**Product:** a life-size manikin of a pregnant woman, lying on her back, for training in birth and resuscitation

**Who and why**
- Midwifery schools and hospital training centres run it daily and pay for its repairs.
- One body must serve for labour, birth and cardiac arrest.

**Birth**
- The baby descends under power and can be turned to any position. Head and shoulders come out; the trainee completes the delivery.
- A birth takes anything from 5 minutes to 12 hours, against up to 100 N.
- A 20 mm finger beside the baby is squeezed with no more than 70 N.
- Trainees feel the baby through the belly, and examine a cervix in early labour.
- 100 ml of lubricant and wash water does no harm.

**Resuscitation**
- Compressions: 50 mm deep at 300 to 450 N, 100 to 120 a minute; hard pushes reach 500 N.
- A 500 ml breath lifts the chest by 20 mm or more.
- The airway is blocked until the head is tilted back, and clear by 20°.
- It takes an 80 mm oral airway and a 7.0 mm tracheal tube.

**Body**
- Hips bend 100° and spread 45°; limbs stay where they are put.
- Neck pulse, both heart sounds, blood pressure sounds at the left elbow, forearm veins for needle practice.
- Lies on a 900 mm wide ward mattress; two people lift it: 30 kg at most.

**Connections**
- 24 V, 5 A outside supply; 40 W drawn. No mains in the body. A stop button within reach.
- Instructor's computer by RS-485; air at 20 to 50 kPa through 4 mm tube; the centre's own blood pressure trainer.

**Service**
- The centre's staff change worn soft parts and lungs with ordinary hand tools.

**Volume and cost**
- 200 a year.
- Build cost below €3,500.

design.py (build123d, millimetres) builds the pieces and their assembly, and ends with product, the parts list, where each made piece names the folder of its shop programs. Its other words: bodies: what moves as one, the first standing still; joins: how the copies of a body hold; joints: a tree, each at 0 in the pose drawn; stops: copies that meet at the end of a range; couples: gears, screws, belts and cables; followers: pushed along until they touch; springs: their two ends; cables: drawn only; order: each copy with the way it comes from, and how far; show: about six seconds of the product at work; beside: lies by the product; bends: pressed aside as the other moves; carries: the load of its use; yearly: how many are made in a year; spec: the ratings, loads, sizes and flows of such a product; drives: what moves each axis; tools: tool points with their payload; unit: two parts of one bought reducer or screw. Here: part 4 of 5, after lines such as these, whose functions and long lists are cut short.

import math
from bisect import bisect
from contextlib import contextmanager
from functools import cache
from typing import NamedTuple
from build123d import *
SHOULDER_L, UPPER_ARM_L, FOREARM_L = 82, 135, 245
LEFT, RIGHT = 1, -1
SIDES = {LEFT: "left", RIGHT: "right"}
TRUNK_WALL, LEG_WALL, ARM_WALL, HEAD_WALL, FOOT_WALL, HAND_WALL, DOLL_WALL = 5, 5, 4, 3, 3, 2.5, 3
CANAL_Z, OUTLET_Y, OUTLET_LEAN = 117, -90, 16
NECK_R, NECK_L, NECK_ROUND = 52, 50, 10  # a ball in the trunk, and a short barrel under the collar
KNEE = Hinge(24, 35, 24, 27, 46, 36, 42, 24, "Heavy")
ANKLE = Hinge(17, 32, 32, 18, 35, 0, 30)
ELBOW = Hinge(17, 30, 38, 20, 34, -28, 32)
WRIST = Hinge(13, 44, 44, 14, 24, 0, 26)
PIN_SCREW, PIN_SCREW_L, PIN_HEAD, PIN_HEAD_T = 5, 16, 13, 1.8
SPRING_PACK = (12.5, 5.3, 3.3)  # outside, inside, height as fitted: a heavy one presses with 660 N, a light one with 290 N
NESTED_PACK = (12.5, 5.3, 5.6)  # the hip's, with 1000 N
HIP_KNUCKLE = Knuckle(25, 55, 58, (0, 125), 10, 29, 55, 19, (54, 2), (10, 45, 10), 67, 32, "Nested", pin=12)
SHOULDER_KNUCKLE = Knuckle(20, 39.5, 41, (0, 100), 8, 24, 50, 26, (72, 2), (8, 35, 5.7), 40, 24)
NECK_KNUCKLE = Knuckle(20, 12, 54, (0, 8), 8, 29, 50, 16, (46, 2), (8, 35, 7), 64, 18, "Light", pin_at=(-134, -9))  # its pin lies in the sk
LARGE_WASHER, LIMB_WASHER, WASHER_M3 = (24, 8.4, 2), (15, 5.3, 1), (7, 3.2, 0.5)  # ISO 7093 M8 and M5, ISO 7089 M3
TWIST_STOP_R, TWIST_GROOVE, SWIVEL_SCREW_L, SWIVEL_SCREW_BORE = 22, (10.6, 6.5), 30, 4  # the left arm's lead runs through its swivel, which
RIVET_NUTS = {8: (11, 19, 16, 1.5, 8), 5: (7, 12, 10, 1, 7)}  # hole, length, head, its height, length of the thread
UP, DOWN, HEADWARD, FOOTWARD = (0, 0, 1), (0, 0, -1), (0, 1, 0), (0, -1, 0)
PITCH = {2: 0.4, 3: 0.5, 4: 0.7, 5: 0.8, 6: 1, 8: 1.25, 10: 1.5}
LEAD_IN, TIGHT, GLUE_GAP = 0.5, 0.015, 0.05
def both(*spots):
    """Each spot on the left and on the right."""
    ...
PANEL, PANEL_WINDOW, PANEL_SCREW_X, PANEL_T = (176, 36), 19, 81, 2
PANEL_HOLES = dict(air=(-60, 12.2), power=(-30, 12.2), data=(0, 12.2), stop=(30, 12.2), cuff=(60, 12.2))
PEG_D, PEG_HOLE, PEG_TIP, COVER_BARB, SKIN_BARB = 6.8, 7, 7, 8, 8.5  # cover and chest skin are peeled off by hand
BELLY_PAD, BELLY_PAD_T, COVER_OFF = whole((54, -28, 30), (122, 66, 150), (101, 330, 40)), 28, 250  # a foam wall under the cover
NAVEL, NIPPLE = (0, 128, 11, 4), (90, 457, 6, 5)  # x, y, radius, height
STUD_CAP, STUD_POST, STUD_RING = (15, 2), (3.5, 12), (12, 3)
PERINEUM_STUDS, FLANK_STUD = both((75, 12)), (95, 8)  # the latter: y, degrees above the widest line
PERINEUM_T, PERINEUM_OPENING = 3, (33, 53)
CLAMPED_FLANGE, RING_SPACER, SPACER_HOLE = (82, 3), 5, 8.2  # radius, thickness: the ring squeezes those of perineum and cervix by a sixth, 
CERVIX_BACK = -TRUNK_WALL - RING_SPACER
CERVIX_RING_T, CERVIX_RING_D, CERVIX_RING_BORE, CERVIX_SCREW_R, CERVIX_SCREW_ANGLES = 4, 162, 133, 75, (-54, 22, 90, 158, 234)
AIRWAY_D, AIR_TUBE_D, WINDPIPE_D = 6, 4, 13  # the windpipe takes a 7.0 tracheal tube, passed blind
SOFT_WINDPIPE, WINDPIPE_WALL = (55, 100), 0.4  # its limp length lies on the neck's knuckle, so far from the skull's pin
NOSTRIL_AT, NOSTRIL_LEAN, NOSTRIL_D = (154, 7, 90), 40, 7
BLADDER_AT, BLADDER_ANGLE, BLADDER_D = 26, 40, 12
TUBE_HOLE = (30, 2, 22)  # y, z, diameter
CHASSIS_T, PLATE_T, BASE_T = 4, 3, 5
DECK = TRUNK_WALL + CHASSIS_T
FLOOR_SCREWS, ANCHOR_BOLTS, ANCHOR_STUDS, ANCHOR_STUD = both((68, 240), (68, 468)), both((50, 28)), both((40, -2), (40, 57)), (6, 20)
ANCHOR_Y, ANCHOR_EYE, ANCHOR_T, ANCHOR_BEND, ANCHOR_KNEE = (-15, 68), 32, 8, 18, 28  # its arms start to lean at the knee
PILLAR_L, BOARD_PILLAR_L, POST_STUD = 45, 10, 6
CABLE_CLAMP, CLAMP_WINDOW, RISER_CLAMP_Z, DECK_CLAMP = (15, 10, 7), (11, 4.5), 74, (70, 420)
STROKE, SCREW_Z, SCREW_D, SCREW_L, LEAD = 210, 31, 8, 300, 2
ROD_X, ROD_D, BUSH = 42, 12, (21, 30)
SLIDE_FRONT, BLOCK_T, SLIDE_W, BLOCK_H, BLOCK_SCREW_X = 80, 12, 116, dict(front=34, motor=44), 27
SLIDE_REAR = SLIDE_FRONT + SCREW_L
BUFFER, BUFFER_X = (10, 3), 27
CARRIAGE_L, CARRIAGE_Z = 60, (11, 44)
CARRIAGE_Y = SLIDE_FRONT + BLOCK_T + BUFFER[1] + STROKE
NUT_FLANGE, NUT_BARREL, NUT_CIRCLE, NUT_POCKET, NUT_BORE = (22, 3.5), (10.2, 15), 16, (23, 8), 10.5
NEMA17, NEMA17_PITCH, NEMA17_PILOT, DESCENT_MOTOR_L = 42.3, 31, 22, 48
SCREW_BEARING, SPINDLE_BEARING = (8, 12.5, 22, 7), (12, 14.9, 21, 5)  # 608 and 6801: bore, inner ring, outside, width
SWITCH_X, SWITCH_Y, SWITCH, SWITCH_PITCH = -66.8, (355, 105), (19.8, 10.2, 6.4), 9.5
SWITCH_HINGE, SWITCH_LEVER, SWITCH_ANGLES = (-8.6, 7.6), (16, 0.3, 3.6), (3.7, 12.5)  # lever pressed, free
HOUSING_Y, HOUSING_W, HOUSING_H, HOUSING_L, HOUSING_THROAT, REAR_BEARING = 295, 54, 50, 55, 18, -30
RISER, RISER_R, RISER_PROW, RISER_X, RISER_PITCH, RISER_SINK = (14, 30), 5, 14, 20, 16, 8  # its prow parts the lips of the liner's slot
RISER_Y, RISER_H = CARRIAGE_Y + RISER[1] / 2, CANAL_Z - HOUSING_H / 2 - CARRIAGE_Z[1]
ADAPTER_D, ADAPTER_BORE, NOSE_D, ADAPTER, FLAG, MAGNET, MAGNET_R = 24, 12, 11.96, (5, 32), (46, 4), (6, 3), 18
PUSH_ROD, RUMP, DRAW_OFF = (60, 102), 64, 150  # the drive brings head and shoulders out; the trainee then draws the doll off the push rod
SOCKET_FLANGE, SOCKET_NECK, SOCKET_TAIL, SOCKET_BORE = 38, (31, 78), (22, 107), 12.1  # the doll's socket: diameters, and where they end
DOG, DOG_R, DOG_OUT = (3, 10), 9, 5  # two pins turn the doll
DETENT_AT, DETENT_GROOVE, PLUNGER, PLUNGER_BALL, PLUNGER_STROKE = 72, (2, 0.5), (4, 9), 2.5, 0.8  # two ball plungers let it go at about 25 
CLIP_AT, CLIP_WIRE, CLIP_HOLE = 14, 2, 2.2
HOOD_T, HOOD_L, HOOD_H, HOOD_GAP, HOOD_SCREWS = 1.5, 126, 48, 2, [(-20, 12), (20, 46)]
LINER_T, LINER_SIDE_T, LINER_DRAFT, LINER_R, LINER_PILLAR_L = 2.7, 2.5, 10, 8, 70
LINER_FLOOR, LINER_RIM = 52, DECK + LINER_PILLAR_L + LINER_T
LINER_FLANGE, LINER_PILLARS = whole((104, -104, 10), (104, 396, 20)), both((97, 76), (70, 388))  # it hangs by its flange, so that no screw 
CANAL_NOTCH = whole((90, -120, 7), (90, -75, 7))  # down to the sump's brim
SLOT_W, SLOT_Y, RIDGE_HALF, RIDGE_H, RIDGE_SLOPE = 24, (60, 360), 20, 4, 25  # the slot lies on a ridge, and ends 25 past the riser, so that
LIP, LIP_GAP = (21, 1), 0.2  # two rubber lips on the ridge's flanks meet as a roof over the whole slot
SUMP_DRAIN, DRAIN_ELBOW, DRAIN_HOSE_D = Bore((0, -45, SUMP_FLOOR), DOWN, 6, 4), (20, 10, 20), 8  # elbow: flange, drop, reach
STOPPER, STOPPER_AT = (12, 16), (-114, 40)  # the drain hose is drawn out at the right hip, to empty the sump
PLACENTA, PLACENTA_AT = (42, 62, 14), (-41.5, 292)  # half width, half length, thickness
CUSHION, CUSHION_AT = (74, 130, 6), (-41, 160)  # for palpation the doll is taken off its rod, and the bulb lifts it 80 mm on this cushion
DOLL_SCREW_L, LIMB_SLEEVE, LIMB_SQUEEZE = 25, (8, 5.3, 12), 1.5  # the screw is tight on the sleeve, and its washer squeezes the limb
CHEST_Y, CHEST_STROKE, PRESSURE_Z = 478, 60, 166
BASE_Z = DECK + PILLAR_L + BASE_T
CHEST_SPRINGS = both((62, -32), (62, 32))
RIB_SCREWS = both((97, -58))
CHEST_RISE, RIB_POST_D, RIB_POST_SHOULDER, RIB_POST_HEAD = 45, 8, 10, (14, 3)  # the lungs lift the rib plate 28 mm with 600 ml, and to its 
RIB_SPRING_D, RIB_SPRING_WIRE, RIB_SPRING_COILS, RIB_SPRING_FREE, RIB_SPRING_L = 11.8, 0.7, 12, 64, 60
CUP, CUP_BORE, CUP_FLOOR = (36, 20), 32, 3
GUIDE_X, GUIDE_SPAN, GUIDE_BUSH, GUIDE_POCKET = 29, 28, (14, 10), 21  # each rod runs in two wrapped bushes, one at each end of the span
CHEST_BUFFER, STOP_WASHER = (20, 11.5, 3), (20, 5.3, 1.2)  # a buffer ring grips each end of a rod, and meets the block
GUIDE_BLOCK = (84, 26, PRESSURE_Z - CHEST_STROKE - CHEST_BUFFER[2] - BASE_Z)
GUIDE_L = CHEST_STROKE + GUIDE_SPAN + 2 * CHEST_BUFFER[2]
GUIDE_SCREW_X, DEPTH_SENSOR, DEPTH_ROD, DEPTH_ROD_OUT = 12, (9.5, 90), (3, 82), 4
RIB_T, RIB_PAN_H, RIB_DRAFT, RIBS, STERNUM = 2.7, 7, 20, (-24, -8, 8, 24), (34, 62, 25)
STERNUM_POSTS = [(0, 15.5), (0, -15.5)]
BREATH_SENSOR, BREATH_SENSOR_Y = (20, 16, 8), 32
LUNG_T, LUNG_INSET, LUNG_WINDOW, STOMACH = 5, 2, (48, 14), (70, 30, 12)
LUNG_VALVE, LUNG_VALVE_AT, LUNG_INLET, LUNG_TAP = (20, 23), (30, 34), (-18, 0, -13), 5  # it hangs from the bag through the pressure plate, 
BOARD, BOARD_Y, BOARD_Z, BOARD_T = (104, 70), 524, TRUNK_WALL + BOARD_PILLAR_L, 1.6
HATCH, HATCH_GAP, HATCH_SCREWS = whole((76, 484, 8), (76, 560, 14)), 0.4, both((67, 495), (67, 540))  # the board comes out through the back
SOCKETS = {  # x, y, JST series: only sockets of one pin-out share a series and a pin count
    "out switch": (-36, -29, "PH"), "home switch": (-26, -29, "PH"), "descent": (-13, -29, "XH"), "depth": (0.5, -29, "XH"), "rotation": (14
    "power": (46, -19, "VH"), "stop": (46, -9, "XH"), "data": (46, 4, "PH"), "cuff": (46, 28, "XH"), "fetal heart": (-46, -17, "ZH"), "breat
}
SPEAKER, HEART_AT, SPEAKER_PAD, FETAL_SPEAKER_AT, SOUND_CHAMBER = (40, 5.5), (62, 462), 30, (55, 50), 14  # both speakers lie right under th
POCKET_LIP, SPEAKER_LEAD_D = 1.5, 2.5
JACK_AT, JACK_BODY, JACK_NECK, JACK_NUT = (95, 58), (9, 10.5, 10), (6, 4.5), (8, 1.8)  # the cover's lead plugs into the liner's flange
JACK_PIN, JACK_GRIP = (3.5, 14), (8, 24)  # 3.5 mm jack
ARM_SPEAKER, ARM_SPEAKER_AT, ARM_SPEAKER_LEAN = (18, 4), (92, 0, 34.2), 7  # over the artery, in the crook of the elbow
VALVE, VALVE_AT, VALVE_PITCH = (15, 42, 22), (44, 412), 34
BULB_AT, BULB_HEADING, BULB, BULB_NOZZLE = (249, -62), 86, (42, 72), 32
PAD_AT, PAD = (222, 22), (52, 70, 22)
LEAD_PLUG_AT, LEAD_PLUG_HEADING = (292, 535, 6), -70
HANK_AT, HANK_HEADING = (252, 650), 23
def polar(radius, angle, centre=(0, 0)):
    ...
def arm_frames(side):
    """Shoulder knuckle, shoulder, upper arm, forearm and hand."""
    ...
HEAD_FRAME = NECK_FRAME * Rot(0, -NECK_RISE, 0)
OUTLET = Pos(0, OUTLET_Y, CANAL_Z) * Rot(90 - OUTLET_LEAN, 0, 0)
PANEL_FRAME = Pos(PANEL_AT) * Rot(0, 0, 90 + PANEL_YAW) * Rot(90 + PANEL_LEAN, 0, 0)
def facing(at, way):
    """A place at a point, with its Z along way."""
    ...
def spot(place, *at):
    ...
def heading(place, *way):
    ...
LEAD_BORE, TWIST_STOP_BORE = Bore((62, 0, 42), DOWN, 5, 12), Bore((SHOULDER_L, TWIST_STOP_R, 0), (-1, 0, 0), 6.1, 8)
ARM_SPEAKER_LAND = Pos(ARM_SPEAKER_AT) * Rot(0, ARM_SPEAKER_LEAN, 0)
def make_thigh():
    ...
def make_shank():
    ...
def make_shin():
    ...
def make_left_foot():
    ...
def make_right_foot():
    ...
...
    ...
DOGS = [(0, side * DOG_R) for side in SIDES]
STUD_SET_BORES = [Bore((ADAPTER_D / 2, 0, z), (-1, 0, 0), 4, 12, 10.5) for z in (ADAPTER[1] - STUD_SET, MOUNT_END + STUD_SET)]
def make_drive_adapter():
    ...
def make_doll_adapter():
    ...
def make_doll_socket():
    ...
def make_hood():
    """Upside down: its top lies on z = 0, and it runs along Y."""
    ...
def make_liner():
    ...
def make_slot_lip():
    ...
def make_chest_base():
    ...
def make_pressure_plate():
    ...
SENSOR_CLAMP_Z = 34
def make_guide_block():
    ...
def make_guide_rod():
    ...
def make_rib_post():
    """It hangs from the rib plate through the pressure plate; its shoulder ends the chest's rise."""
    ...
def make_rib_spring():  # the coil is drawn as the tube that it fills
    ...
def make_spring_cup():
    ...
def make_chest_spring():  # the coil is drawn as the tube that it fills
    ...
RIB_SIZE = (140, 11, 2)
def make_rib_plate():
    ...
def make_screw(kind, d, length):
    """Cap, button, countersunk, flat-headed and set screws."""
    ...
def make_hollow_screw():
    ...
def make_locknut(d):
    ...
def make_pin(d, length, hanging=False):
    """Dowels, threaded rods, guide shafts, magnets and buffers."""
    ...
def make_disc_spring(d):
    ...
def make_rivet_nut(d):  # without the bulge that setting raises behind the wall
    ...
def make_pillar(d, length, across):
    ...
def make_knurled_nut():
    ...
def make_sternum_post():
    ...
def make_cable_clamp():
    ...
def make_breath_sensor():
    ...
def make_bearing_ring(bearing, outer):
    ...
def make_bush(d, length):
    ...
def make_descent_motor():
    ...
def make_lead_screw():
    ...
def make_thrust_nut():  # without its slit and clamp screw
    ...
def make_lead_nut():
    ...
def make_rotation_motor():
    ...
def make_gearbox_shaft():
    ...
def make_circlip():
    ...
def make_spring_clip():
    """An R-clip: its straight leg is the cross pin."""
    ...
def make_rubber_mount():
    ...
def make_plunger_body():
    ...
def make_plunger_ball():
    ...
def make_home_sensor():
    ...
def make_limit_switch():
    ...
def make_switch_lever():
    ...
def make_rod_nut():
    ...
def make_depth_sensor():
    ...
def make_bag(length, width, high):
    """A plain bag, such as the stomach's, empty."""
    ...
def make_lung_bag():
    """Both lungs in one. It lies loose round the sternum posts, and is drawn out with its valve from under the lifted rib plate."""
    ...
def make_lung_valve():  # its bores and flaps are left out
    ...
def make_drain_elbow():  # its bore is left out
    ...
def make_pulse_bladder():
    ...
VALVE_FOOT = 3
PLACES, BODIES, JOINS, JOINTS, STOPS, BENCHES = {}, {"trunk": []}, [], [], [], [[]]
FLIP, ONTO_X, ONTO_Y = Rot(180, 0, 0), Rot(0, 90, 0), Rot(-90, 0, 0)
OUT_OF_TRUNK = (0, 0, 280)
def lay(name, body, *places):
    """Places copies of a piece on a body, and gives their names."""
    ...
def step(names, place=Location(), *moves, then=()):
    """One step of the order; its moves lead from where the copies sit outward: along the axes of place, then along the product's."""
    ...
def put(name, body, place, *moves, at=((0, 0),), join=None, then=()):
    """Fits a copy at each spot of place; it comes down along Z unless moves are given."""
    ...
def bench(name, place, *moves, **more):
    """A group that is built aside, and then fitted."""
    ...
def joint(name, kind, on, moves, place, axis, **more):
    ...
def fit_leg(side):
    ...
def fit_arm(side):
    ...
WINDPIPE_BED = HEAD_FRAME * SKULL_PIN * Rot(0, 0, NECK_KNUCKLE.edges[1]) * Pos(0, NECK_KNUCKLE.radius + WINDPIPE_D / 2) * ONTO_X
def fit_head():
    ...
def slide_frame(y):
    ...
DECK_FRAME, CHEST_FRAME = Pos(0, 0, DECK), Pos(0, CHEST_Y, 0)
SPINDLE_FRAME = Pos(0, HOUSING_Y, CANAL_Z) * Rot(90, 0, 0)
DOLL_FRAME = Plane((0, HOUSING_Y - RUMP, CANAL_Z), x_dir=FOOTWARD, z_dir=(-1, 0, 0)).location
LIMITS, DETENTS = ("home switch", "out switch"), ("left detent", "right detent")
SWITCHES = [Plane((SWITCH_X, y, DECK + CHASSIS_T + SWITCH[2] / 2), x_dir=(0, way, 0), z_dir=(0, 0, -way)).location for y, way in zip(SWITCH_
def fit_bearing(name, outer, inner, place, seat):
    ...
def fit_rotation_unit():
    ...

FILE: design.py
def fit_slide():
    front, rear, middle = slide_frame(SLIDE_FRONT + BLOCK_T), slide_frame(SLIDE_REAR), slide_frame(CARRIAGE_Y)
    put("Motor block", "trunk", rear)
    put("Buffer", "trunk", rear * Pos(0, 0, BLOCK_T) * FLIP, (0, 0, -20), at=both((BUFFER_X, 0)), join=("Motor block-1", "glue"))
    step(lay("Descent motor", "trunk", rear) + lay("Lead screw", "lead screw", rear), rear, (0, 0, -SCREW_L - 10))
    put("Motor screw", "trunk", rear * Pos(0, 0, BLOCK_T - MOTOR_SINK), at=MOTOR_SCREWS)
    put("Guide shaft", "trunk", rear, at=both((ROD_X, 0)))
    with bench("carriage unit", rear, (0, 0, SCREW_L)):
        carriage = put("Carriage", "carriage", middle)
        for z, way in ((-BUSH[1], 1), (-CARRIAGE_L, -1)):
            put("Ball bush", "carriage", middle * Pos(0, 0, z), (0, 0, way * 40), at=both((ROD_X, 0)), join=(carriage, "glue"))
        put("Lead nut", "carriage", middle * Pos(0, 0, -NUT_POCKET[1]))
        put("Nut screw", "carriage", middle * Pos(0, 0, NUT_FLANGE[1] - NUT_POCKET[1]), at=NUT_SCREWS)
    with bench("front end", front, (0, 0, 40)):
        put("Front block", "trunk", front)
        put("Buffer", "trunk", front, (0, 0, -20), at=both((BUFFER_X, 0)), join=("Front block-1", "glue"))
        JOINS.append([fit_bearing("Screw bearing", "trunk", "lead screw", front * Pos(0, 0, BLOCK_T - SCREW_BEARING[3]), "Front block-1"), "Lead screw-1", "press"])
    put("Thrust nut", "lead screw", front * Pos(0, 0, BLOCK_T))
    for block in (front, rear):
        for side in SIDES:
            put("Shaft set screw", "trunk", block * Pos(side * SLIDE_W / 2, 0, BLOCK_T / 2) * Rot(0, side * 90, 0))


def fit_chassis():
    chassis = put("Chassis", "trunk", Pos(0, 0, TRUNK_WALL))
    put("Anchor stud", "trunk", Pos(0, 0, TRUNK_WALL), (0, 0, -30), at=ANCHOR_STUDS, join=(chassis, "press"))
    with bench("slide", Location(), (0, 0, 40)):
        fit_slide()
    put("Block screw", "trunk", Pos(0, 0, TRUNK_WALL) * FLIP, at=[(x, -y) for x, y in BLOCK_SCREWS])
    for y, way in zip(SWITCH_Y, SIDES):
        put("Switch plate", "trunk", Pos(SWITCH_X, y, DECK) * Rot(0, 0, way * 90))
    put("Washer M3", "trunk", DECK_FRAME * Pos(0, 0, CHASSIS_T), at=SWITCH_PLATE_SCREWS)
    put("Button screw M3x8", "trunk", DECK_FRAME * Pos(0, 0, CHASSIS_T + WASHER_M3[2]), at=SWITCH_PLATE_SCREWS)
    for name, place, angle in zip(LIMITS, SWITCHES, SWITCH_ANGLES):
        step(lay("Limit switch", "trunk", place) + lay("Switch lever", name, place * Pos(SWITCH_HINGE) * Rot(0, 0, angle)), place, (0, -30, 0))
        joint(name, "hinge", "trunk", name, place * Pos(SWITCH_HINGE), UP, range=[end - angle for end in SWITCH_ANGLES])
    put("Screw M2x10", "trunk", DECK_FRAME * Pos(0, 0, CHASSIS_T + SWITCH[2]), at=SWITCH_SCREWS)
    put("Pulse valve", "trunk", DECK_FRAME * Pos(VALVE_AT))
    put("Button screw M3x6", "trunk", DECK_FRAME * Pos(0, 0, VALVE_FOOT), at=VALVE_SCREWS)
    put("Pillar", "trunk", DECK_FRAME, at=CHEST_PILLARS)
    put("Liner pillar", "trunk", DECK_FRAME, at=LINER_PILLARS)
    put("Pillar screw", "trunk", Pos(0, 0, TRUNK_WALL) * FLIP, at=[(x, -y) for x, y in LINER_PILLARS + CHEST_PILLARS])
    put("Cable clamp", "trunk", DECK_FRAME * Pos(DECK_CLAMP), join=(chassis, "glue"))


def fit_hatch():
    with bench("board on its hatch", Location(), (0, 0, -60)):
        put("Hatch", "trunk", Location())
        put("Board pillar", "trunk", Pos(0, 0, TRUNK_WALL), at=BOARD_PILLARS)
        put("Board pillar screw", "trunk", FLIP, at=[(x, -y) for x, y in BOARD_PILLARS])
        put("Controller board", "trunk", Pos(0, BOARD_Y, BOARD_Z))
        put("Button screw M3x6", "trunk", Pos(0, 0, BOARD_Z + BOARD_T), at=BOARD_PILLARS)
    put("Hatch screw", "trunk", FLIP, at=[(x, -y) for x, y in HATCH_SCREWS])


def chest_level(z):
    return CHEST_FRAME * Pos(0, 0, z)


RIB_TOP, STOMACH_Y = PRESSURE_Z + PLATE_T + RIB_PAN_H + RIB_SIZE[2] + RIB_T, -34


def fit_chest():
    top, foot, guides = BASE_Z + GUIDE_BLOCK[2], chest_level(PRESSURE_Z - GUIDE_L), both((GUIDE_X, 0))
    with bench("chest guide", Location(), (0, -15.5, 0), OUT_OF_TRUNK):
        block = put("Guide block", "trunk", chest_level(BASE_Z))
        for z in (top - GUIDE_SPAN + LEAD_IN, top - GUIDE_BUSH[1] - LEAD_IN):
            put("Guide bush", "trunk", chest_level(z), at=guides, join=(block, "press"))
        put("Guide rod", "chest", foot, (0, 0, 40), at=guides)
        for k, at in enumerate(guides, 1):
            recoil = put("Chest buffer", "chest", foot * Pos(at), (0, 0, -40), join=(f"Guide rod-{k}", "press"))
            bottom = put("Chest buffer", "chest", chest_level(PRESSURE_Z - CHEST_BUFFER[2]) * Pos(at), join=(f"Guide rod-{k}", "press"))
        put("Stop washer", "chest", foot * FLIP, at=guides)
        for k, at in enumerate(guides, 1):
            put("Button screw M5x12", "chest", foot * FLIP * Pos(*at, STOP_WASHER[2]), join=(f"Guide rod-{k}", "glue"))
        base = put("Chest base", "trunk", chest_level(BASE_Z - BASE_T), (0, 0, -20))
        put("Button screw M4x16", "trunk", chest_level(BASE_Z - BASE_T) * FLIP, at=both((GUIDE_SCREW_X, 0)))
        step(lay("Depth sensor", "trunk", chest_level(top)) + lay("Depth sensor rod", "chest", chest_level(PRESSURE_Z + PLATE_T + DEPTH_ROD_OUT)), Location(), (0, 0, 100))
        put("Sensor set screw", "trunk", chest_level(BASE_Z + SENSOR_CLAMP_Z) * Pos(0, DEPTH_SENSOR[0] / 2 + 8, 0) * ONTO_Y, (0, 0, 20))
        put("Breath sensor", "trunk", chest_level(BASE_Z) * Pos(0, BREATH_SENSOR_Y), join=(base, "glue"))
    put("Stomach bag", "trunk", chest_level(BASE_Z) * Pos(0, STOMACH_Y), join=(base, "glue"))  # on peel-off tape: it is changed with the lungs
    put("Spring cup", "trunk", chest_level(BASE_Z), at=CHEST_SPRINGS)
    put("Button screw M4x16", "trunk", chest_level(BASE_Z + CUP_FLOOR), at=CHEST_SPRINGS)
    joint("chest", "slide", "trunk", "chest", chest_level(PRESSURE_Z), DOWN, range=[0, CHEST_STROKE])
    STOPS.extend([{"joint": "chest", "at": 0, "between": [recoil, block]}, {"joint": "chest", "at": CHEST_STROKE, "between": [bottom, block]}])


def close_chest():
    top = chest_level(PRESSURE_Z + PLATE_T)
    put("Chest spring", "chest", chest_level(BASE_Z + CUP_FLOOR), at=CHEST_SPRINGS)
    with bench("sprung plate", Location(), (0, 0, 100)):
        plate = put("Pressure plate", "chest", chest_level(PRESSURE_Z))
        put("Spring cup", "chest", chest_level(PRESSURE_Z) * FLIP, at=CHEST_SPRINGS)
        put("Button screw M4x6", "chest", chest_level(PRESSURE_Z - CUP_FLOOR) * FLIP, at=CHEST_SPRINGS, join=(plate, "glue"))
    for k, at in enumerate(both((GUIDE_X, 0)), 1):
        put("Button screw M5x12", "chest", top * Pos(at), join=(f"Guide rod-{k}", "glue"))
    put("Nut M3", "chest", top)
    sternum = put("Sternum post", "chest", top, at=STERNUM_POSTS, join=(plate, "glue"))
    lungs, _ = step(lay("Lung bag", "chest", top) + lay("Lung valve", "chest", top * Pos(LUNG_VALVE_AT)), top, (0, 0, 60))
    JOINS.append([lungs, plate, "rests"])
    ribs = put("Rib plate", "ribs", top)
    for side, at in zip(SIDES, RIB_SCREWS):
        with bench(f"{SIDES[side]} sprung post", Location(), (0, 0, -8), (0, -170, 0), (-side * 20, 0, 0), OUT_OF_TRUNK):
            post = put("Rib post", "ribs", top * Pos(at))
            put("Rib spring", "chest", chest_level(PRESSURE_Z - RIB_SPRING_L) * Pos(at), (0, 0, 60))
        put("Button screw M3x8", "ribs", top * Pos(*at, RIB_T))
    pad = put("Speaker pad", "ribs", Pos(*HEART_AT, RIB_TOP), join=(ribs, "glue"))
    put("Speaker", "ribs", Pos(*HEART_AT, RIB_TOP + SPEAKER_PAD), join=(pad, "glue"))
    put("Chest skin", "trunk", Location(), join=("Trunk-1", "snap"))  # by its pegs
    joint("breath", "slide", "chest", "ribs", top, UP, range=[0, CHEST_RISE])
    STOPS.extend([{"joint": "breath", "at": 0, "between": [ribs, sternum]}, {"joint": "breath", "at": CHEST_RISE, "between": [post, plate]}])


def fit_stud(place, grip):
    cap = put("Stud cap", "trunk", place, (0, 0, 20))
    put("Stud ring", "trunk", place * Pos(0, 0, -grip - STUD_RING[1]), (0, 0, -15), join=(cap, "press"))  # it snaps over a bead on the post
    return cap


def fit_outlet():
    inside, from_inside = [(x, -y) for x, y in CERVIX_SCREWS], [(0, 200, 0), OUT_OF_TRUNK]
    put("Cervix screw", "trunk", OUTLET, at=CERVIX_SCREWS)
    for k, at in enumerate(inside, 1):
        put("Ring spacer", "trunk", OUTLET * Pos(0, 0, -TRUNK_WALL) * FLIP * Pos(at), (0, 0, 20), join=(f"Cervix screw-{k}", "glue"), then=from_inside)
    put("Perineum", "trunk", OUTLET, join=("Trunk-1", "snap"))
    for x, y in PERINEUM_STUDS:
        fit_stud(OUTLET * Pos(x, y, PERINEUM_T), PERINEUM_T + TRUNK_WALL)
    put("Cervix", "trunk", OUTLET, (0, 0, -30), then=from_inside)
    put("Cervix ring", "trunk", OUTLET * Pos(0, 0, CERVIX_BACK - CERVIX_RING_T), (0, 0, -20), then=from_inside)
    put("Knurled nut", "trunk", OUTLET * Pos(0, 0, CERVIX_BACK - CERVIX_RING_T) * FLIP, (0, 0, 20), at=inside, then=from_inside)


FITTINGS = {"air": "Air inlet", "power": "Power socket", "data": "Signal socket", "stop": "Stop button", "cuff": "Signal socket"}


def fit_panel():
    with bench("panel", PANEL_FRAME, (0, 0, 40)):
        put("Flank panel", "trunk", PANEL_FRAME)
        for use, (x, _) in PANEL_HOLES.items():
            put(FITTINGS[use], "trunk", PANEL_FRAME * Pos(x, 0, PANEL_T))
        put("Panel nut", "trunk", PANEL_FRAME, (0, 0, -30), at=[(x, 0) for x, _ in PANEL_HOLES.values()])
    put("Panel screw", "trunk", PANEL_FRAME * Pos(0, 0, PANEL_T), at=both((PANEL_SCREW_X, 0)))
    put("Locknut M4", "trunk", PANEL_FRAME * Pos(0, 0, -TRUNK_WALL) * FLIP, (0, 0, 70), at=both((PANEL_SCREW_X, 0)), then=[OUT_OF_TRUNK])


def fit_doll_socket():
    """The plungers are set in the socket before the doll is cemented over them."""
    socket = put("Doll socket", "doll", SPINDLE_FRAME, (0, 0, 50))
    pressed = PLUNGER_STROKE - DETENT_GROOVE[1] - (SOCKET_BORE - NOSE_D) / 2
    for name, side in zip(DETENTS, SIDES):
        place = SPINDLE_FRAME * Pos(side * SOCKET_BORE / 2, 0, DETENT_AT) * Rot(0, -side * 90, 0)
        step(lay("Plunger body", "doll", place) + lay("Plunger ball", name, place * Pos(0, 0, -pressed)), place, (0, 0, -15))
        joint(name, "slide", "doll", name, place, UP, range=[pressed - PLUNGER_STROKE, pressed])
    return socket


def fit_fetus():
    with bench("coupling", SPINDLE_FRAME, (0, 0, 30)):
        adapter = put("Drive adapter", "fetus", SPINDLE_FRAME)
        put("Magnet", "fetus", SPINDLE_FRAME * Pos(*polar(MAGNET_R, SENSOR_ANGLE), ADAPTER[0]), (0, 0, -10), join=(adapter, "glue"))
        mount = put("Rubber mount", "fetus", SPINDLE_FRAME * Pos(0, 0, ADAPTER[1]), join=(adapter, "glue"))
        push_rod = put("Doll adapter", "fetus", SPINDLE_FRAME, join=(mount, "glue"))
        for bore in STUD_SET_BORES:
            put("Stud set screw", "fetus", SPINDLE_FRAME * Pos(bore.at) * ONTO_X)
        put("Dog pin", "fetus", SPINDLE_FRAME * Pos(0, 0, PUSH_ROD[0] + DOG_OUT - DOG[1]), at=DOGS, join=(push_rod, "glue"))
    put("Spring clip", "fetus", SPINDLE_FRAME * Pos(0, 0, CLIP_AT), (40, 0, 0), join=(adapter, "clamp"))
    socket = fit_doll_socket()
    with bench("doll", SPINDLE_FRAME, (0, 0, 60)):
        doll = put("Doll", "doll", DOLL_FRAME, join=(socket, "glue"))
        seats = iter(DOLL_SEATS)
        for limb, places in (("leg", DOLL_LEGS), ("arm", DOLL_ARMS)):
            for side, place in zip(SIDES, places):
                land = DOLL_FRAME * next(seats)
                nut, foot = put("Doll rivet nut", "doll", land, join=(doll, "crimp")), land * Pos(0, 0, RIVET_NUTS[PIN_SCREW][3])
                put(f"Doll {SIDES[side]} {limb}", "doll", DOLL_FRAME * place * Rot(90 - side * 90, 0, 0), (0, 0, side * 40))
                put("Doll sleeve", "doll", foot)
                put("Doll washer", "doll", foot * Pos(0, 0, LIMB_SLEEVE[2]))
                put("Doll screw", "doll", foot * Pos(0, 0, LIMB_SLEEVE[2] + LIMB_WASHER[2]), (0, 0, 50), join=(nut, "glue"))


ELBOW_FRAME = Pos(SUMP_DRAIN.at) * Pos(0, 0, -LINER_T)
STOPPER_FRAME = Pos(*STOPPER_AT, TRUNK_WALL + STOPPER[0] / 2) * ONTO_Y
JACK_FRAME = Pos(*JACK_AT, LINER_RIM - LINER_T)
BULB_FRAME = Pos(*BULB_AT, BULB[0] / 2) * Rot(0, 0, BULB_HEADING + 90) * Rot(90, 0, 0)


def fit_liner():
    crest = Pos(RISER_X, 0, LINER_FLOOR + RIDGE_HALF * math.tan(math.radians(RIDGE_SLOPE)))
    put("Drain stopper", "trunk", STOPPER_FRAME, (0, -100, 0), then=[(60, 60, 0), OUT_OF_TRUNK])
    nose_first = {"at": [0, CANAL_NOTCH[1][1], LINER_RIM], "axis": [1, 0, 0], "angle": 5}
    with bench("lined womb", Location(), (0, 36, 6), (0, 0, 34), (0, 30, 0), OUT_OF_TRUNK, turn=nose_first):
        liner = put("Liner", "trunk", Location())
        for side in SIDES:
            put("Slot lip", "trunk", crest * Rot(0, side * RIDGE_SLOPE, 0) * Pos(side * LIP_GAP / 2, 0, LIP[1] / 2) * Rot(0, 90 - side * 90, 0) * Pos(0, 0, -LIP[1] / 2), (0, 0, side * 40), join=(liner, "glue"))  # on 6 mm peel-off tape along the ridge's flank
        put("Drain elbow", "trunk", ELBOW_FRAME, (0, 0, -20), join=(liner, "glue"))
        put("Jack socket", "trunk", JACK_FRAME, (0, 0, -50))
        put("Jack nut", "trunk", JACK_FRAME * Pos(0, 0, LINER_T))
    put("Button screw M4x8", "trunk", Pos(0, 0, LINER_RIM), at=LINER_PILLARS)
    put("Lifting cushion", "trunk", Pos(*CUSHION_AT, LINER_FLOOR), OUT_OF_TRUNK, join=(liner, "glue"))  # by its hook-and-loop back: it is peeled off by hand
    put("Placenta", "trunk", Pos(*PLACENTA_AT, LINER_FLOOR), OUT_OF_TRUNK, join=(liner, "rests"))


def mount_rotation_unit():
    top = CANAL_Z + HOUSING_H / 2
    riser = put("Riser", "carriage", Pos(RISER_X, RISER_Y, CARRIAGE_Z[1]), OUT_OF_TRUNK)
    put("Cable clamp", "carriage", Pos(RISER_X, RISER_Y + RISER[1] / 2, RISER_CLAMP_Z) * ONTO_Y, (0, 0, 10), join=(riser, "glue"), then=[OUT_OF_TRUNK])
    with bench("rotation unit and doll", Location(), (0, 20, 18), (0, 30, 50), OUT_OF_TRUNK):
        fit_rotation_unit()
        fit_fetus()
    put("Riser screw", "carriage", Pos(0, 0, top - RISER_SINK), OUT_OF_TRUNK, at=RISER_SCREWS)
    put("Hood", "carriage", Pos(0, HOUSING_Y, top + HOOD_T) * Rot(0, 180, 0), (0, 0, -80))
    put("Button screw M3x6", "carriage", Pos(0, HOUSING_Y, top + HOOD_T), at=HOOD_SCREWS)


def fit_cover():
    plug = JACK_FRAME * Pos(0, 0, JACK_NECK[1])
    put("Jack plug", "cover plug", plug)
    with bench("padded cover", Location(), (0, 0, 130)):
        cover = put("Belly cover", "cover", Location())
        put("Speaker", "cover", FETAL_SPEAKER, (0, 0, -20), join=(cover, "snap"))
        put("Belly pad", "cover", Location(), (0, 0, -130), join=(cover, "snap"))
        put("Cable tie", "cover", LEAD_TIE, (0, 0, -30), join=(cover, "tie"))
    joint("cover", "slide", "trunk", "cover", Pos(0, NAVEL[1], trunk_height(0, NAVEL[1])), UP, range=[0, COVER_OFF], loose=True)  # it sticks by its pegs
    joint("cover plug", "slide", "trunk", "cover plug", plug, UP, range=[0, COVER_OFF], loose=True, after={"cover": COVER_OFF})


def fit_manikin():
    put("Trunk", "trunk", Location())
    fit_outlet()
    for place in FLANK_STUDS:
        fit_stud(place, TRUNK_WALL + 0.2)
    fit_panel()
    with bench("drive", Location(), (0, -9, 10), OUT_OF_TRUNK):
        fit_chassis()
    put("Floor screw", "trunk", FLIP, at=[(x, -y) for x, y in FLOOR_SCREWS])
    put("Locknut M6", "trunk", DECK_FRAME, at=FLOOR_SCREWS)
    put("Hip anchor", "trunk", DECK_FRAME, (0, 0, 16.5), (0, 1.5, 4), (0, 0, 6), (0, 9, 20), (0, 150, 0), OUT_OF_TRUNK)
    put("Anchor screw", "trunk", FLIP, at=[(x, -y) for x, y in ANCHOR_BOLTS])
    put("Locknut M6", "trunk", DECK_FRAME * Pos(0, 0, ANCHOR_T), at=ANCHOR_STUDS + ANCHOR_BOLTS)
    fit_chest()
    fit_head()
    for side in SIDES:
        fit_leg(side)
        fit_arm(side)
    fit_liner()
    mount_rotation_unit()
    close_chest()
    fit_hatch()
    fit_cover()
    put("Closed cervix", "closed cervix", OUTLET)
    put("Suture pad", "trunk", Pos(PAD_AT))
    step(lay("Bulb", "trunk", BULB_FRAME) + lay("Bulb valve", "trunk", BULB_FRAME * Pos(0, 0, BULB[1] / 2)) + lay("Bulb inlet", "trunk", BULB_FRAME * Pos(0, 0, -BULB[1] / 2)), BULB_FRAME, (0, 0, -80))
    put("Lead plug", "trunk", LEAD_PLUG)
    joint("descent", "slide", "trunk", "carriage", slide_frame(CARRIAGE_Y), UP, range=[0, STROKE])
    joint("lead screw", "hinge", "trunk", "lead screw", slide_frame(SLIDE_REAR), UP)
    joint("rotation", "hinge", "carriage", "fetus", SPINDLE_FRAME, UP, range=[-180, 180])
    joint("delivery", "slide", "fetus", "doll", SPINDLE_FRAME, UP, range=[0, DRAW_OFF], comes_out=True, holds_by=["Plunger ball-1", "Doll adapter-1"], after={"descent": STROKE})
    joint("closed cervix", "slide", "trunk", "closed cervix", OUTLET, UP, range=[0, 450], loose=True)
    STOPS.append({"joint": "delivery", "at": 0, "between": ["Doll socket-1", "Doll adapter-1"]})
    STOPS.extend({"joint": "descent", "at": at, "between": ["Carriage-1", buffer]} for at, buffer in ((0, "Buffer-1"), (STROKE, "Buffer-3")))


LEAD_PLUG = facing(LEAD_PLUG_AT, (*polar(1, LEAD_PLUG_HEADING), 0))
fit_manikin()


def copies(name, piece):
    return [place * piece for place in PLACES[name]]


# Leads and tubes


def cable(d, finish, *runs):
    """Each run is a body, a place, and points in that place; a point may carry its direction."""
    through = []
    for body, place, *points in runs:
        through += [[body, spot(place, *p[:3]), *([heading(place, *p[3:])] if p[3:] else [])] for p in points]
    return {"d": d, "finish": finish, "through": through}


def in_trunk(*points):
    return ("trunk", Location(), *points)


def socket(name):
    """The end of a lead, where its plug goes down into the board's socket."""
    x, y, _ = SOCKETS[name]
    return in_trunk((x, BOARD_Y + y, BOARD_Z + BOARD_T + 7, *DOWN))


def from_panel(name):
    return ("trunk", PANEL_FRAME, (PANEL_HOLES[name][0], 0, PANEL_T - 18, *DOWN))


def travelling(x, z):
    """Down through the clamp on the riser, across the carriage, round the rolling loop beside it, and through the clamp on the deck."""
    clamp_x, clamp_y = DECK_CLAMP
    return ("carriage", Location(), *[(x, RISER_Y + RISER[1] / 2 + 3.2, RISER_CLAMP_Z + dz, *DOWN) for dz in (5, -5)], *[(over, 366 - x, CARRIAGE_Z[1] + 2.5, 1, 0, 0) for over in (x + 16, 58)], (80, 325, z, *FOOTWARD)), in_trunk((118, 220, z, *HEADWARD), (104, 330, z - 4), (67 + x, 386, z / 2), *[(clamp_x + x - RISER_X, clamp_y + dy, DECK + 3.2, *HEADWARD) for dy in (-8, 6)])


def hank(turns=4):
    """The spare length of the arm's lead, folded and tied round its waist."""
    points = []
    for k in range(turns):
        z, wide = 2 + 3.6 * k, 12 + 3 * (k % 2)
        points += [(k - 2, 0, z), (wide, -56 - 2 * k, z), (0, -72 - 2 * k, z), (-wide, -56 - 2 * k, z), (2 - k, 0, z + 1.8), (wide, 56, z + 1.8), (0, 72 + 2 * k, z + 1.8), (-wide, 56, z + 1.8)]
    return points + [(10 * math.cos(math.pi * k / 2), 10 - k, 11.5 + 9.5 * math.sin(math.pi * k / 2)) for k in range(1, 18)]


BLACK, RED, CLEAR_TUBE, LATEX = "black rubber", "#b0241c rubber", "#d5e2e6 plastic", "#e6c66e rubber"
LEFT_ARM, RIGHT_ARM = arm_frames(LEFT), arm_frames(RIGHT)
BREATH_PORT = Pos(0, CHEST_Y + BREATH_SENSOR_Y, BASE_Z + BREATH_SENSOR[2] / 2)
LUNG_PORTS = chest_level(PRESSURE_Z + PLATE_T) * Pos(LUNG_VALVE_AT)


def from_mouth(port):
    return ("head", HEAD_FRAME * MOUTH_PORTS[port][0], (0, 0, 0, *DOWN))


def down_neck(y, z):
    return ("neck", HEAD_FRAME, *[(x, y, TUBE_HOLE[1] + z, -1, 0, 0) for x in (NECK_L, -32)])


# Windpipe and gullet are corrugated, and stretch with the head and the chest. Each lead has 100 mm to spare at the board, for the hatch, and the pulse bladders' tubes 30 mm in the neck: not drawn
CABLES = [
    cable(4, RED, from_panel("power"), in_trunk((116, 335, 50), (112, 420, 30), (80, 480, 38), (56, 494, 40)), socket("power")),
    cable(3, BLACK, from_panel("data"), in_trunk((119, 362, 55), (119, 428, 40), (92, 515, 40), (60, 528, 40)), socket("data")),
    cable(4, RED, from_panel("stop"), in_trunk((115, 392, 60), (112, 445, 48), (82, 510, 44), (60, 520, 42)), socket("stop")),
    cable(3, BLACK, from_panel("cuff"), in_trunk((114, 420, 68), (112, 480, 56), (90, 538, 44), (60, 551, 40)), socket("cuff")),
    cable(4, BLACK, in_trunk((-10, SLIDE_REAR + DESCENT_MOTOR_L, 40, *HEADWARD), (-13, 479, 40, *HEADWARD)), socket("descent")),
    cable(4, BLACK, ("carriage", Location(), (13, 413, CANAL_Z - NEMA17 / 2, *DOWN), (13, 398, 86, *FOOTWARD), (13, 355, 88)), *travelling(RISER_X - 2.5, 30), in_trunk((75, 450, 28), (56, 459, 34), (30, 460, 39), (14, 478, 40, *HEADWARD)), socket("rotation")),
    cable(2.5, BLACK, ("carriage", SPINDLE_FRAME, (*polar(MAGNET_R + 13, SENSOR_ANGLE), 2, 0, -1, 0), (16, -32, 2), (8, -31, -16), (8, -30, -40), (16, -28, -47)), *travelling(RISER_X + 3.5, 24), in_trunk((82, 456, 26), (50, 480, 36), (36, 490, 38)), socket("index")),
    cable(2.5, BLACK, ("trunk", SWITCHES[0], (8, -9.2, 0, 0, -1, 0)), in_trunk((-86, 380, 14), (-82, 460, 24), (-48, 482, 36), (-34, 491, 38)), socket("home switch")),
    cable(2.5, BLACK, ("trunk", SWITCHES[1], (-8, -9.2, 0, 0, -1, 0)), in_trunk((-90, 135, 13), (-92, 380, 14), (-86, 468, 24), (-60, 487, 34), (-45, 493, 37)), socket("out switch")),
    cable(2, BLACK, in_trunk((0, CHEST_Y + DEPTH_SENSOR[0] / 2, 36, *HEADWARD)), socket("depth")),
    cable(2.5, BLACK, ("trunk", BREATH_PORT, (0, BREATH_SENSOR[1] / 2, 0, *HEADWARD)), in_trunk((-16, 534, 65), (-36, 540, 56), (-44, 528, 42)), socket("breath")),
    cable(AIR_TUBE_D, CLEAR_TUBE, ("trunk", BREATH_PORT, (BREATH_SENSOR[0] / 2 + 5, 0, 0, 1, 0, 0)), in_trunk((27, 518, 76), (22, 530, 100)), ("chest", LUNG_PORTS, (0, 0, -LUNG_VALVE[1] - LUNG_TAP, *UP))),
    cable(2.5, BLACK, in_trunk((VALVE_AT[0], VALVE_AT[1] + 7, 42, *HEADWARD), (44, 470, 45), (42, 485, 43)), socket("valve")),
    cable(SPEAKER_LEAD_D, BLACK, ("cover", FETAL_SPEAKER, (0, 0, 0, *DOWN)), ("cover", LEAD_TIE * Pos(-(PEG_D + SPEAKER_LEAD_D) / 2, 0), (0, 0, 4, *DOWN), (0, 0, 0, *DOWN), (-2, 3, -14), (8, 40, -42), (22, 70, -30), (22, 36, -20)), ("cover plug", JACK_FRAME, (0, 0, JACK_NECK[1] + JACK_GRIP[1], *DOWN))),
    cable(SPEAKER_LEAD_D, BLACK, ("trunk", JACK_FRAME, (0, 0, -JACK_BODY[2], *DOWN)), in_trunk((82, 62, 52), (50, 60, 38), (-50, 60, 38), (-84, 62, 48), (-108, 80, 36), (-102, 150, 15), (-97, 380, 15), (-90, 478, 26), (-58, 498, 40)), socket("fetal heart")),
    cable(DRAIN_HOSE_D, CLEAR_TUBE, ("trunk", ELBOW_FRAME, (-DRAIN_ELBOW[2], 0, -DRAIN_ELBOW[1], -1, 0, 0)), in_trunk((-80, -38, 14), (-110, -2, 12)), ("trunk", STOPPER_FRAME, (0, 0, 0, *UP))),
    cable(AIRWAY_D, CLEAR_TUBE, ("trunk", BULB_FRAME, (0, 0, BULB[1] / 2 + BULB_NOZZLE, *UP)), in_trunk((246, 34, 27), (220, 30, 32), (186, 4, 50), (150, 26, 62), (104, 40, 87), (72, 36, 87), (46, 14, 50), (0, 12, 42), (-34, 50, 58), (CUSHION_AT[0], CUSHION_AT[1] - CUSHION[1] / 2, LINER_FLOOR + CUSHION[2] / 2, *HEADWARD))),
    cable(2.5, BLACK, ("ribs", Pos(*HEART_AT, RIB_TOP), (0, SPEAKER[0] / 4, SPEAKER_PAD + 1.4, *HEADWARD), (0, 21, SPEAKER_PAD + 1.2, *HEADWARD), (0, 50, 6), (0, 74, -18, *DOWN)), in_trunk((84, 546, 120), (66, 548, 64), (30, 544, 44), (-30, 538, 40)), socket("heart")),
    cable(AIR_TUBE_D, CLEAR_TUBE, from_panel("air"), in_trunk((106, 305, 48), (92, 370, 38), (80, 403, 25), (56.5, 406, 23, -1, 0, 0))),
    cable(AIR_TUBE_D, CLEAR_TUBE, ("neck", HEAD_FRAME * BLADDERS[0], (0, 0, -10, *DOWN)), ("neck", HEAD_FRAME, (6, -20, 16), (-32, -31, 9, -1, 0, 0)), in_trunk((48, 550, 108), (86, 532, 72), (88, 494, 44), (84, 432, 34), (56.5, 418, 23, -1, 0, 0))),
    cable(AIR_TUBE_D, CLEAR_TUBE, ("neck", HEAD_FRAME * BLADDERS[0], (0, 0, -10)), ("neck", HEAD_FRAME, (BLADDER_AT, 0, 40)), ("neck", HEAD_FRAME * BLADDERS[1], (0, 0, -10))),

    cable(WINDPIPE_D, CLEAR_TUBE, from_mouth("windpipe"), ("neck", WINDPIPE_BED, (0, 0, SOFT_WINDPIPE[0], *UP))),
    cable(WINDPIPE_D, CLEAR_TUBE, ("neck", WINDPIPE_BED, (0, 0, SOFT_WINDPIPE[1], *UP)), ("neck", HEAD_FRAME, (22, 8, 24), (-4, 23, 18), (-38, TUBE_HOLE[0], 3, -1, 0, 0)), in_trunk((-36, 552, 116), (-22, 524, 138)), ("chest", LUNG_PORTS, (*LUNG_INLET, 1, 0, 0))),
    cable(AIRWAY_D, CLEAR_TUBE, from_mouth("gullet"), ("head", HEAD_FRAME, (100, -20, 4), (66, -26, 0)), down_neck(-TUBE_HOLE[0], -3), in_trunk((35, 548, 96), (38, 512, 70), (50, 478, 72), (36, 454, 88), (14, CHEST_Y + STOMACH_Y, BASE_Z + STOMACH[2], *DOWN))),
    *[cable(AIR_TUBE_D, CLEAR_TUBE, from_mouth(SIDES[side]), ("head", HEAD_FRAME, (166, side * NOSTRIL_AT[1], 60)), ("head", HEAD_FRAME * place, (0, 0, -10, *UP), (0, 0, -2, *UP))) for side, place in zip(SIDES, NOSTRILS)],
    cable(8, "#d9cfd8 rubber", ("doll", DOLL_FRAME, (95, 0, 28, *UP), (95, 0, 55, *UP)), in_trunk((-82, 110, 108), (-62, 66, 82), (-28, 24, 54), (-26, -22, 42), (-48, -6, 46), (-60, 50, 60), (-76, 130, 63), (-77, 200, 63, *HEADWARD), (-72, 256, 90), (-55, 284, 96), (*PLACENTA_AT, LINER_FLOOR + PLACENTA[2], *DOWN))),
    cable(4, LATEX, ("left forearm", LEFT_ARM[3], (48, 33, 0, 0, 1, 0), (62, 43, 9), (100, 30, 28), (138, 8, 36), (150, 0, 25, *DOWN))),
    cable(4, LATEX, ("left forearm", LEFT_ARM[3], (40, 33, 0, 0, 1, 0), (41, 44, 10), (52, 32, 36), (95, 14, 44), (150, 2, 39), (165, 0, 25, *DOWN))),
    cable(4, LATEX, ("right forearm", RIGHT_ARM[3], (-10, -38, -18), (30, -44, -8), (48, -35, 0, 0, 1, 0), (80, -5, -8), (110, 0, -32, *DOWN), (104, -4, -62))),
    cable(3.5, BLACK, ("left upper arm", LEFT_ARM[2] * ARM_SPEAKER_LAND, (0, 0, -ARM_WALL - ARM_SPEAKER[1], *DOWN)), ("left upper arm", LEFT_ARM[2], (62, 0, -12)), ("left shoulder", LEFT_ARM[1], *[(SHOULDER_L + x, 0, 0, -1, 0, 0) for x in (20, -24)], (42, 0, 10, *UP), (LEAD_BORE.at[0], 0, 33, *UP), (*LEAD_BORE.at, *UP), (60, 22, 52), (52, 52, 10)), ("trunk", Pos(HANK_AT) * Rot(0, 0, HANK_HEADING), *hank()), ("trunk", LEAD_PLUG, (0, 0, 0, *UP))),
]


# Pieces

SKIN, BELLY_SKIN, SOFT_SKIN = "#f0c4b8 plastic", "#efc6b3 plastic", "#e2ab9b plastic"
ACETAL, ALUMINIUM, STEEL, STRONG_STEEL, STAINLESS = "acetal (POM)", "aluminium 6061-T6", "mild steel S235", "structural steel S355", "stainless steel 303"
DESCENT_MOTOR = "NEMA 17 stepper, 2 A, 0.55 N m, with lead screw Tr8 x 2 x 310 and nut"
ROTATION_MOTOR = "stepper motor NEMA 17 x 34, 1 A, with planetary gearbox 27:1"
LIMIT_SWITCH = "hinge lever limit switch, 5 A"
BALL_PLUNGER = "ball plunger M4 x 9, slot, steel, 4 to 9 N"
DEPTH_POTENTIOMETER = "linear potentiometer 9.5 mm, 65 mm stroke, 5 kohm"
LUNGS = "disposable lung bag 1000 ml, welded film, pleated, with a non-rebreathing valve and a filtered pressure tap"


def made(folder, material, finish):
    return {"folder": folder, "material": material, "finish": finish}


def bought(name, material, finish, **more):
    return {"bought": name, "material": material, "finish": finish, **more}


def thread(d, start, end, at=(0, 0), male=False, pitch=None):
    return {"male": male, "d": d, "pitch": pitch or PITCH.get(d, 1), "from": [*at, start], "to": [*at, end]}


def rivet_thread(d):
    _, length, _, _, threaded = RIVET_NUTS[d]
    return thread(d, threaded - length, -length)


def pillar(d, length):
    return bought(f"female hexagon standoff M{d} x {length}", "brass", "brass", threads=[thread(d, 0, length)])  # drawn tapped through


def fitting(name, finish):
    return bought(name, "brass", finish, grams=10, threads=[thread(12, 0, -12, male=True)])


def each_side(**moves):
    return {f"{side} {name.replace('_', ' ')}": value for side in SIDES.values() for name, value in moves.items()}


if __name__ == "__main__":
    assembly = Compound(children=[
        *copies("Trunk", make_trunk()),  # Trunk
        *copies("Belly cover", make_belly_cover()),  # Belly cover
        *copies("Belly pad", make_belly_pad()),  # Belly pad
        *copies("Chest skin", make_chest_skin()),  # Chest skin
        *copies("Perineum", make_perineum()),  # Perineum
        *copies("Cervix", make_cervix()),  # Cervix
        *copies("Closed cervix", make_closed_cervix()),  # Closed cervix
        *copies("Head", make_head()),  # Head
        *copies("Neck", make_neck()),  # Neck
        *copies("Mouth", make_mouth()),  # Mouth
        *copies("Tongue", make_tongue()),  # Tongue
        *copies("Soft windpipe", ring(WINDPIPE_D, WINDPIPE_D - 2 * WINDPIPE_WALL, SOFT_WINDPIPE[1] - SOFT_WINDPIPE[0])),  # Soft windpipe
        *copies("Denture", make_denture()),  # Denture
        *copies("Eye", make_eye()),  # Eye
        *copies("Iris", make_eye(iris=True)),  # Iris
        *copies("Wig", make_wig()),  # Wig
        *copies("Collar", make_collar()),  # Collar
        *copies("Collar tape", make_collar_tape()),  # Collar tape
        *copies("Pulse bladder", make_pulse_bladder()),  # Pulse bladder
        *copies("Thigh", make_thigh()),  # Thigh
        *copies("Shank", make_shank()),  # Shank
        *copies("Shin", make_shin()),  # Shin
        *copies("Left foot", make_left_foot()),  # Left foot
        *copies("Right foot", make_right_foot()),  # Right foot
        *copies("Left shoulder", make_left_shoulder()),  # Left shoulder
        *copies("Right shoulder", make_right_shoulder()),  # Right shoulder
        *copies("Upper arm", make_upper_arm()),  # Upper arm
        *copies("Forearm", make_forearm()),  # Forearm
        *copies("Left hand", make_left_hand()),  # Left hand
        *copies("Right hand", make_right_hand()),  # Right hand
        *copies("Hip knuckle", make_knuckle(HIP_KNUCKLE, knuckle_outline(HIP_KNUCKLE))),  # Hip knuckle
        *copies("Shoulder knuckle", make_knuckle(SHOULDER_KNUCKLE, knuckle_outline(SHOULDER_KNUCKLE))),  # Shoulder knuckle
        *copies("Neck knuckle", make_knuckle(NECK_KNUCKLE, neck_outline())),  # Neck knuckle
        *copies("Hip disc", make_friction_disc(HIP_KNUCKLE)),  # Hip disc
        *copies("Shoulder disc", make_friction_disc(SHOULDER_KNUCKLE)),  # Shoulder disc
        *copies("Neck disc", make_friction_disc(NECK_KNUCKLE)),  # Neck disc
        *copies("Hip sleeve", make_sleeve(HIP_KNUCKLE)),  # Hip sleeve
        *copies("Shoulder sleeve", make_sleeve(SHOULDER_KNUCKLE)),  # Shoulder sleeve
        *copies("Neck sleeve", make_sleeve(NECK_KNUCKLE)),  # Neck sleeve
        *copies("Knee sleeve", make_sleeve(KNEE)),  # Knee sleeve
        *copies("Ankle sleeve", make_sleeve(ANKLE)),  # Ankle sleeve
        *copies("Elbow sleeve", make_sleeve(ELBOW)),  # Elbow sleeve
        *copies("Wrist sleeve", make_sleeve(WRIST)),  # Wrist sleeve
        *copies("Knee washer", make_friction_washer(KNEE)),  # Knee washer
        *copies("Ankle and elbow washer", make_friction_washer(ANKLE)),  # Ankle and elbow washer
        *copies("Wrist washer", make_friction_washer(WRIST)),  # Wrist washer
        *copies("Hip washer", make_friction_washer(HIP_KNUCKLE)),  # Hip washer
        *copies("Shoulder washer", make_friction_washer(SHOULDER_KNUCKLE)),  # Shoulder washer
        *copies("Neck washer", make_friction_washer(NECK_KNUCKLE)),  # Neck washer
        *copies("Hip cheek bush", make_cheek_bush(HIP_KNUCKLE)),  # Hip cheek bush
        *copies("Shoulder cheek bush", make_cheek_bush(SHOULDER_KNUCKLE)),  # Shoulder cheek bush
        *copies("Neck cheek bush", make_cheek_bush(NECK_KNUCKLE)),  # Neck cheek bush
        *copies("Knee cheek bush", make_cheek_bush(KNEE)),  # Knee cheek bush
        *copies("Small cheek bush", make_cheek_bush(ANKLE)),  # Small cheek bush
        *copies("Knee tongue bush", make_tongue_bush(KNEE)),  # Knee tongue bush
        *copies("Ankle tongue bush", make_tongue_bush(ANKLE)),  # Ankle tongue bush
        *copies("Elbow tongue bush", make_tongue_bush(ELBOW)),  # Elbow tongue bush
        *copies("Wrist tongue bush", make_tongue_bush(WRIST)),  # Wrist tongue bush
        *copies("Heavy spring pack", ring(*SPRING_PACK)),  # Heavy spring pack
        *copies("Light spring pack", ring(*SPRING_PACK)),  # Light spring pack
        *copies("Nested spring pack", ring(*NESTED_PACK)),  # Nested spring pack
        *copies("Left stop plate", make_stop_plate(LEFT)),  # Left stop plate
        *copies("Right stop plate", make_stop_plate(RIGHT)),  # Right stop plate
        *copies("Stop plate screw", make_screw("sunk", 4, 16)),  # Stop plate screw
        *copies("Swivel plug", make_swivel_plug()),  # Swivel plug
        *copies("Grooved swivel plug", make_swivel_plug(stopped=True)),  # Grooved swivel plug
        *copies("Pin screw", make_screw("flat", PIN_SCREW, PIN_SCREW_L)),  # Pin screw
        *copies("Painted pin screw", make_screw("flat", PIN_SCREW, PIN_SCREW_L)),  # Painted pin screw
        *copies("Stud M10", make_pin(HIP_KNUCKLE.stud, HIP_KNUCKLE.stud_l, hanging=True)),  # Stud M10
        *copies("Stud M8", make_pin(NECK_KNUCKLE.stud, NECK_KNUCKLE.stud_l, hanging=True)),  # Stud M8
        *copies("Stop pin", make_pin(*SHOULDER_KNUCKLE.stop_pin[:2])),  # Stop pin
        *copies("Hip stop pin", make_pin(*HIP_KNUCKLE.stop_pin[:2])),  # Hip stop pin
        *copies("Disc spring 10", make_disc_spring(10)),  # Disc spring 10
        *copies("Disc spring 8", make_disc_spring(8)),  # Disc spring 8
        *copies("Locknut M10", make_locknut(10)),  # Locknut M10
        *copies("Locknut M8", make_locknut(8)),  # Locknut M8
        *copies("Locknut M6", make_locknut(6)),  # Locknut M6
        *copies("Locknut M4", make_locknut(4)),  # Locknut M4
        *copies("Large washer", ring(*LARGE_WASHER)),  # Large washer
        *copies("Rivet nut", make_rivet_nut(8)),  # Rivet nut
        *copies("Swivel screw", make_screw("cap", 8, SWIVEL_SCREW_L)),  # Swivel screw
        *copies("Hollow swivel screw", make_hollow_screw()),  # Hollow swivel screw
        *copies("Twist stop screw", make_screw("cap", 6, 16)),  # Twist stop screw
        *copies("Chassis", make_chassis()),  # Chassis
        *copies("Hip anchor", make_hip_anchor()),  # Hip anchor
        *copies("Floor screw", make_screw("sunk", 6, 20)),  # Floor screw
        *copies("Anchor screw", make_screw("sunk", 6, 25)),  # Anchor screw
        *copies("Anchor stud", make_pin(*ANCHOR_STUD)),  # Anchor stud
        *copies("Front block", make_end_block("front", FRONT_BLOCK_BORES)),  # Front block
        *copies("Motor block", make_end_block("motor", MOTOR_BLOCK_BORES)),  # Motor block
        *copies("Block screw", make_screw("sunk", 4, 12)),  # Block screw
        *copies("Shaft set screw", make_screw("set", 4, 10)),  # Shaft set screw
        *copies("Guide shaft", make_pin(ROD_D, SCREW_L)),  # Guide shaft
        *copies("Buffer", make_pin(*BUFFER, hanging=True)),  # Buffer
        *copies("Descent motor", make_descent_motor()),  # Descent motor
        *copies("Lead screw", make_lead_screw()),  # Lead screw
        *copies("Lead nut", make_lead_nut()),  # Lead nut
        *copies("Thrust nut", make_thrust_nut()),  # Thrust nut
        *copies("Motor screw", make_screw("cap", 3, 12)),  # Motor screw
        *copies("Nut screw", make_screw("cap", 3, 10)),  # Nut screw
        *copies("Screw bearing outer ring", make_bearing_ring(SCREW_BEARING, outer=True)),  # Screw bearing outer ring
        *copies("Screw bearing inner ring", make_bearing_ring(SCREW_BEARING, outer=False)),  # Screw bearing inner ring
        *copies("Spindle bearing outer ring", make_bearing_ring(SPINDLE_BEARING, outer=True)),  # Spindle bearing outer ring
        *copies("Spindle bearing inner ring", make_bearing_ring(SPINDLE_BEARING, outer=False)),  # Spindle bearing inner ring
        *copies("Carriage", make_carriage()),  # Carriage
        *copies("Ball bush", make_bush(*BUSH)),  # Ball bush
        *copies("Switch plate", make_switch_plate()),  # Switch plate
        *copies("Washer M3", ring(*WASHER_M3)),  # Washer M3
        *copies("Cable clamp", make_cable_clamp()),  # Cable clamp
        *copies("Limit switch", make_limit_switch()),  # Limit switch
        *copies("Switch lever", make_switch_lever()),  # Switch lever
        *copies("Screw M2x10", make_screw("cap", 2, 10)),  # Screw M2x10
        *copies("Riser", make_riser()),  # Riser
        *copies("Riser screw", make_screw("cap", 5, 100)),  # Riser screw
        *copies("Spindle housing", make_spindle_housing()),  # Spindle housing
        *copies("Rotation motor", make_rotation_motor()),  # Rotation motor
        *copies("Gearbox shaft", make_gearbox_shaft()),  # Gearbox shaft
        *copies("Gearbox screw", make_screw("cap", 4, 25)),  # Gearbox screw
        *copies("Spindle", make_spindle()),  # Spindle
        *copies("Spindle set screw", make_screw("set", 4, 6)),  # Spindle set screw
        *copies("Circlip", make_circlip()),  # Circlip
        *copies("Index sensor", make_home_sensor()),  # Index sensor
        *copies("Magnet", make_pin(*MAGNET)),  # Magnet
        *copies("Drive adapter", make_drive_adapter()),  # Drive adapter
        *copies("Rubber mount", make_rubber_mount()),  # Rubber mount
        *copies("Stud set screw", make_screw("set", 4, 8)),  # Stud set screw
        *copies("Doll adapter", make_doll_adapter()),  # Doll adapter
        *copies("Dog pin", make_pin(*DOG)),  # Dog pin
        *copies("Spring clip", make_spring_clip()),  # Spring clip
        *copies("Hood", make_hood()),  # Hood
        *copies("Doll", make_doll()),  # Doll
        *copies("Doll socket", make_doll_socket()),  # Doll socket
        *copies("Plunger body", make_plunger_body()),  # Plunger body
        *copies("Plunger ball", make_plunger_ball()),  # Plunger ball
        *copies("Doll left leg", make_doll_leg(LEFT)),  # Doll left leg
        *copies("Doll right leg", make_doll_leg(RIGHT)),  # Doll right leg
        *copies("Doll left arm", make_doll_arm(LEFT)),  # Doll left arm
        *copies("Doll right arm", make_doll_arm(RIGHT)),  # Doll right arm
        *copies("Doll rivet nut", make_rivet_nut(PIN_SCREW)),  # Doll rivet nut
        *copies("Doll sleeve", ring(*LIMB_SLEEVE)),  # Doll sleeve
        *copies("Doll washer", ring(*LIMB_WASHER)),  # Doll washer
        *copies("Doll screw", make_screw("flat", PIN_SCREW, DOLL_SCREW_L)),  # Doll screw
        *copies("Cervix ring", make_cervix_ring()),  # Cervix ring
        *copies("Cervix screw", make_screw("sunk", 4, 20)),  # Cervix screw
        *copies("Ring spacer", make_pillar(4, RING_SPACER, 7)),  # Ring spacer
        *copies("Knurled nut", make_knurled_nut()),  # Knurled nut
        *copies("Liner", make_liner()),  # Liner
        *copies("Slot lip", make_slot_lip()),  # Slot lip
        *copies("Drain elbow", make_drain_elbow()),  # Drain elbow
        *copies("Drain stopper", make_pin(*STOPPER)),  # Drain stopper
        *copies("Placenta", make_placenta()),  # Placenta
        *copies("Lifting cushion", make_bag(*CUSHION)),  # Lifting cushion
        *copies("Pillar", make_pillar(4, PILLAR_L, 7)),  # Pillar
        *copies("Liner pillar", make_pillar(4, LINER_PILLAR_L, 7)),  # Liner pillar
        *copies("Board pillar", make_pillar(3, BOARD_PILLAR_L, 5.5)),  # Board pillar
        *copies("Pillar screw", make_screw("sunk", 4, 12)),  # Pillar screw
        *copies("Board pillar screw", make_screw("sunk", 3, 10)),  # Board pillar screw
        *copies("Sternum post", make_sternum_post()),  # Sternum post
        *copies("Breath sensor", make_breath_sensor()),  # Breath sensor
        *copies("Chest base", make_chest_base()),  # Chest base
        *copies("Pressure plate", make_pressure_plate()),  # Pressure plate
        *copies("Guide block", make_guide_block()),  # Guide block
        *copies("Guide rod", make_guide_rod()),  # Guide rod
        *copies("Guide bush", make_bush(*GUIDE_BUSH)),  # Guide bush
        *copies("Chest buffer", ring(*CHEST_BUFFER)),  # Chest buffer
        *copies("Stop washer", ring(*STOP_WASHER)),  # Stop washer
        *copies("Spring cup", make_spring_cup()),  # Spring cup
        *copies("Chest spring", make_chest_spring()),  # Chest spring
        *copies("Rib plate", make_rib_plate()),  # Rib plate
        *copies("Rib post", make_rib_post()),  # Rib post
        *copies("Rib spring", make_rib_spring()),  # Rib spring
        *copies("Depth sensor", make_depth_sensor()),  # Depth sensor
        *copies("Depth sensor rod", make_pin(*DEPTH_ROD, hanging=True)),  # Depth sensor rod
        *copies("Nut M3", make_rod_nut()),  # Nut M3
        *copies("Sensor set screw", make_screw("set", 4, 8)),  # Sensor set screw
        *copies("Lung bag", make_lung_bag()),  # Lung bag
        *copies("Lung valve", make_lung_valve()),  # Lung valve
        *copies("Stomach bag", make_bag(*STOMACH)),  # Stomach bag
        *copies("Button screw M3x6", make_screw("button", 3, 6)),  # Button screw M3x6
        *copies("Button screw M3x8", make_screw("button", 3, 8)),  # Button screw M3x8
        *copies("Button screw M4x6", make_screw("button", 4, 6)),  # Button screw M4x6
        *copies("Button screw M4x8", make_screw("button", 4, 8)),  # Button screw M4x8
        *copies("Button screw M4x16", make_screw("button", 4, 16)),  # Button screw M4x16
        *copies("Button screw M5x12", make_screw("button", 5, 12)),  # Button screw M5x12
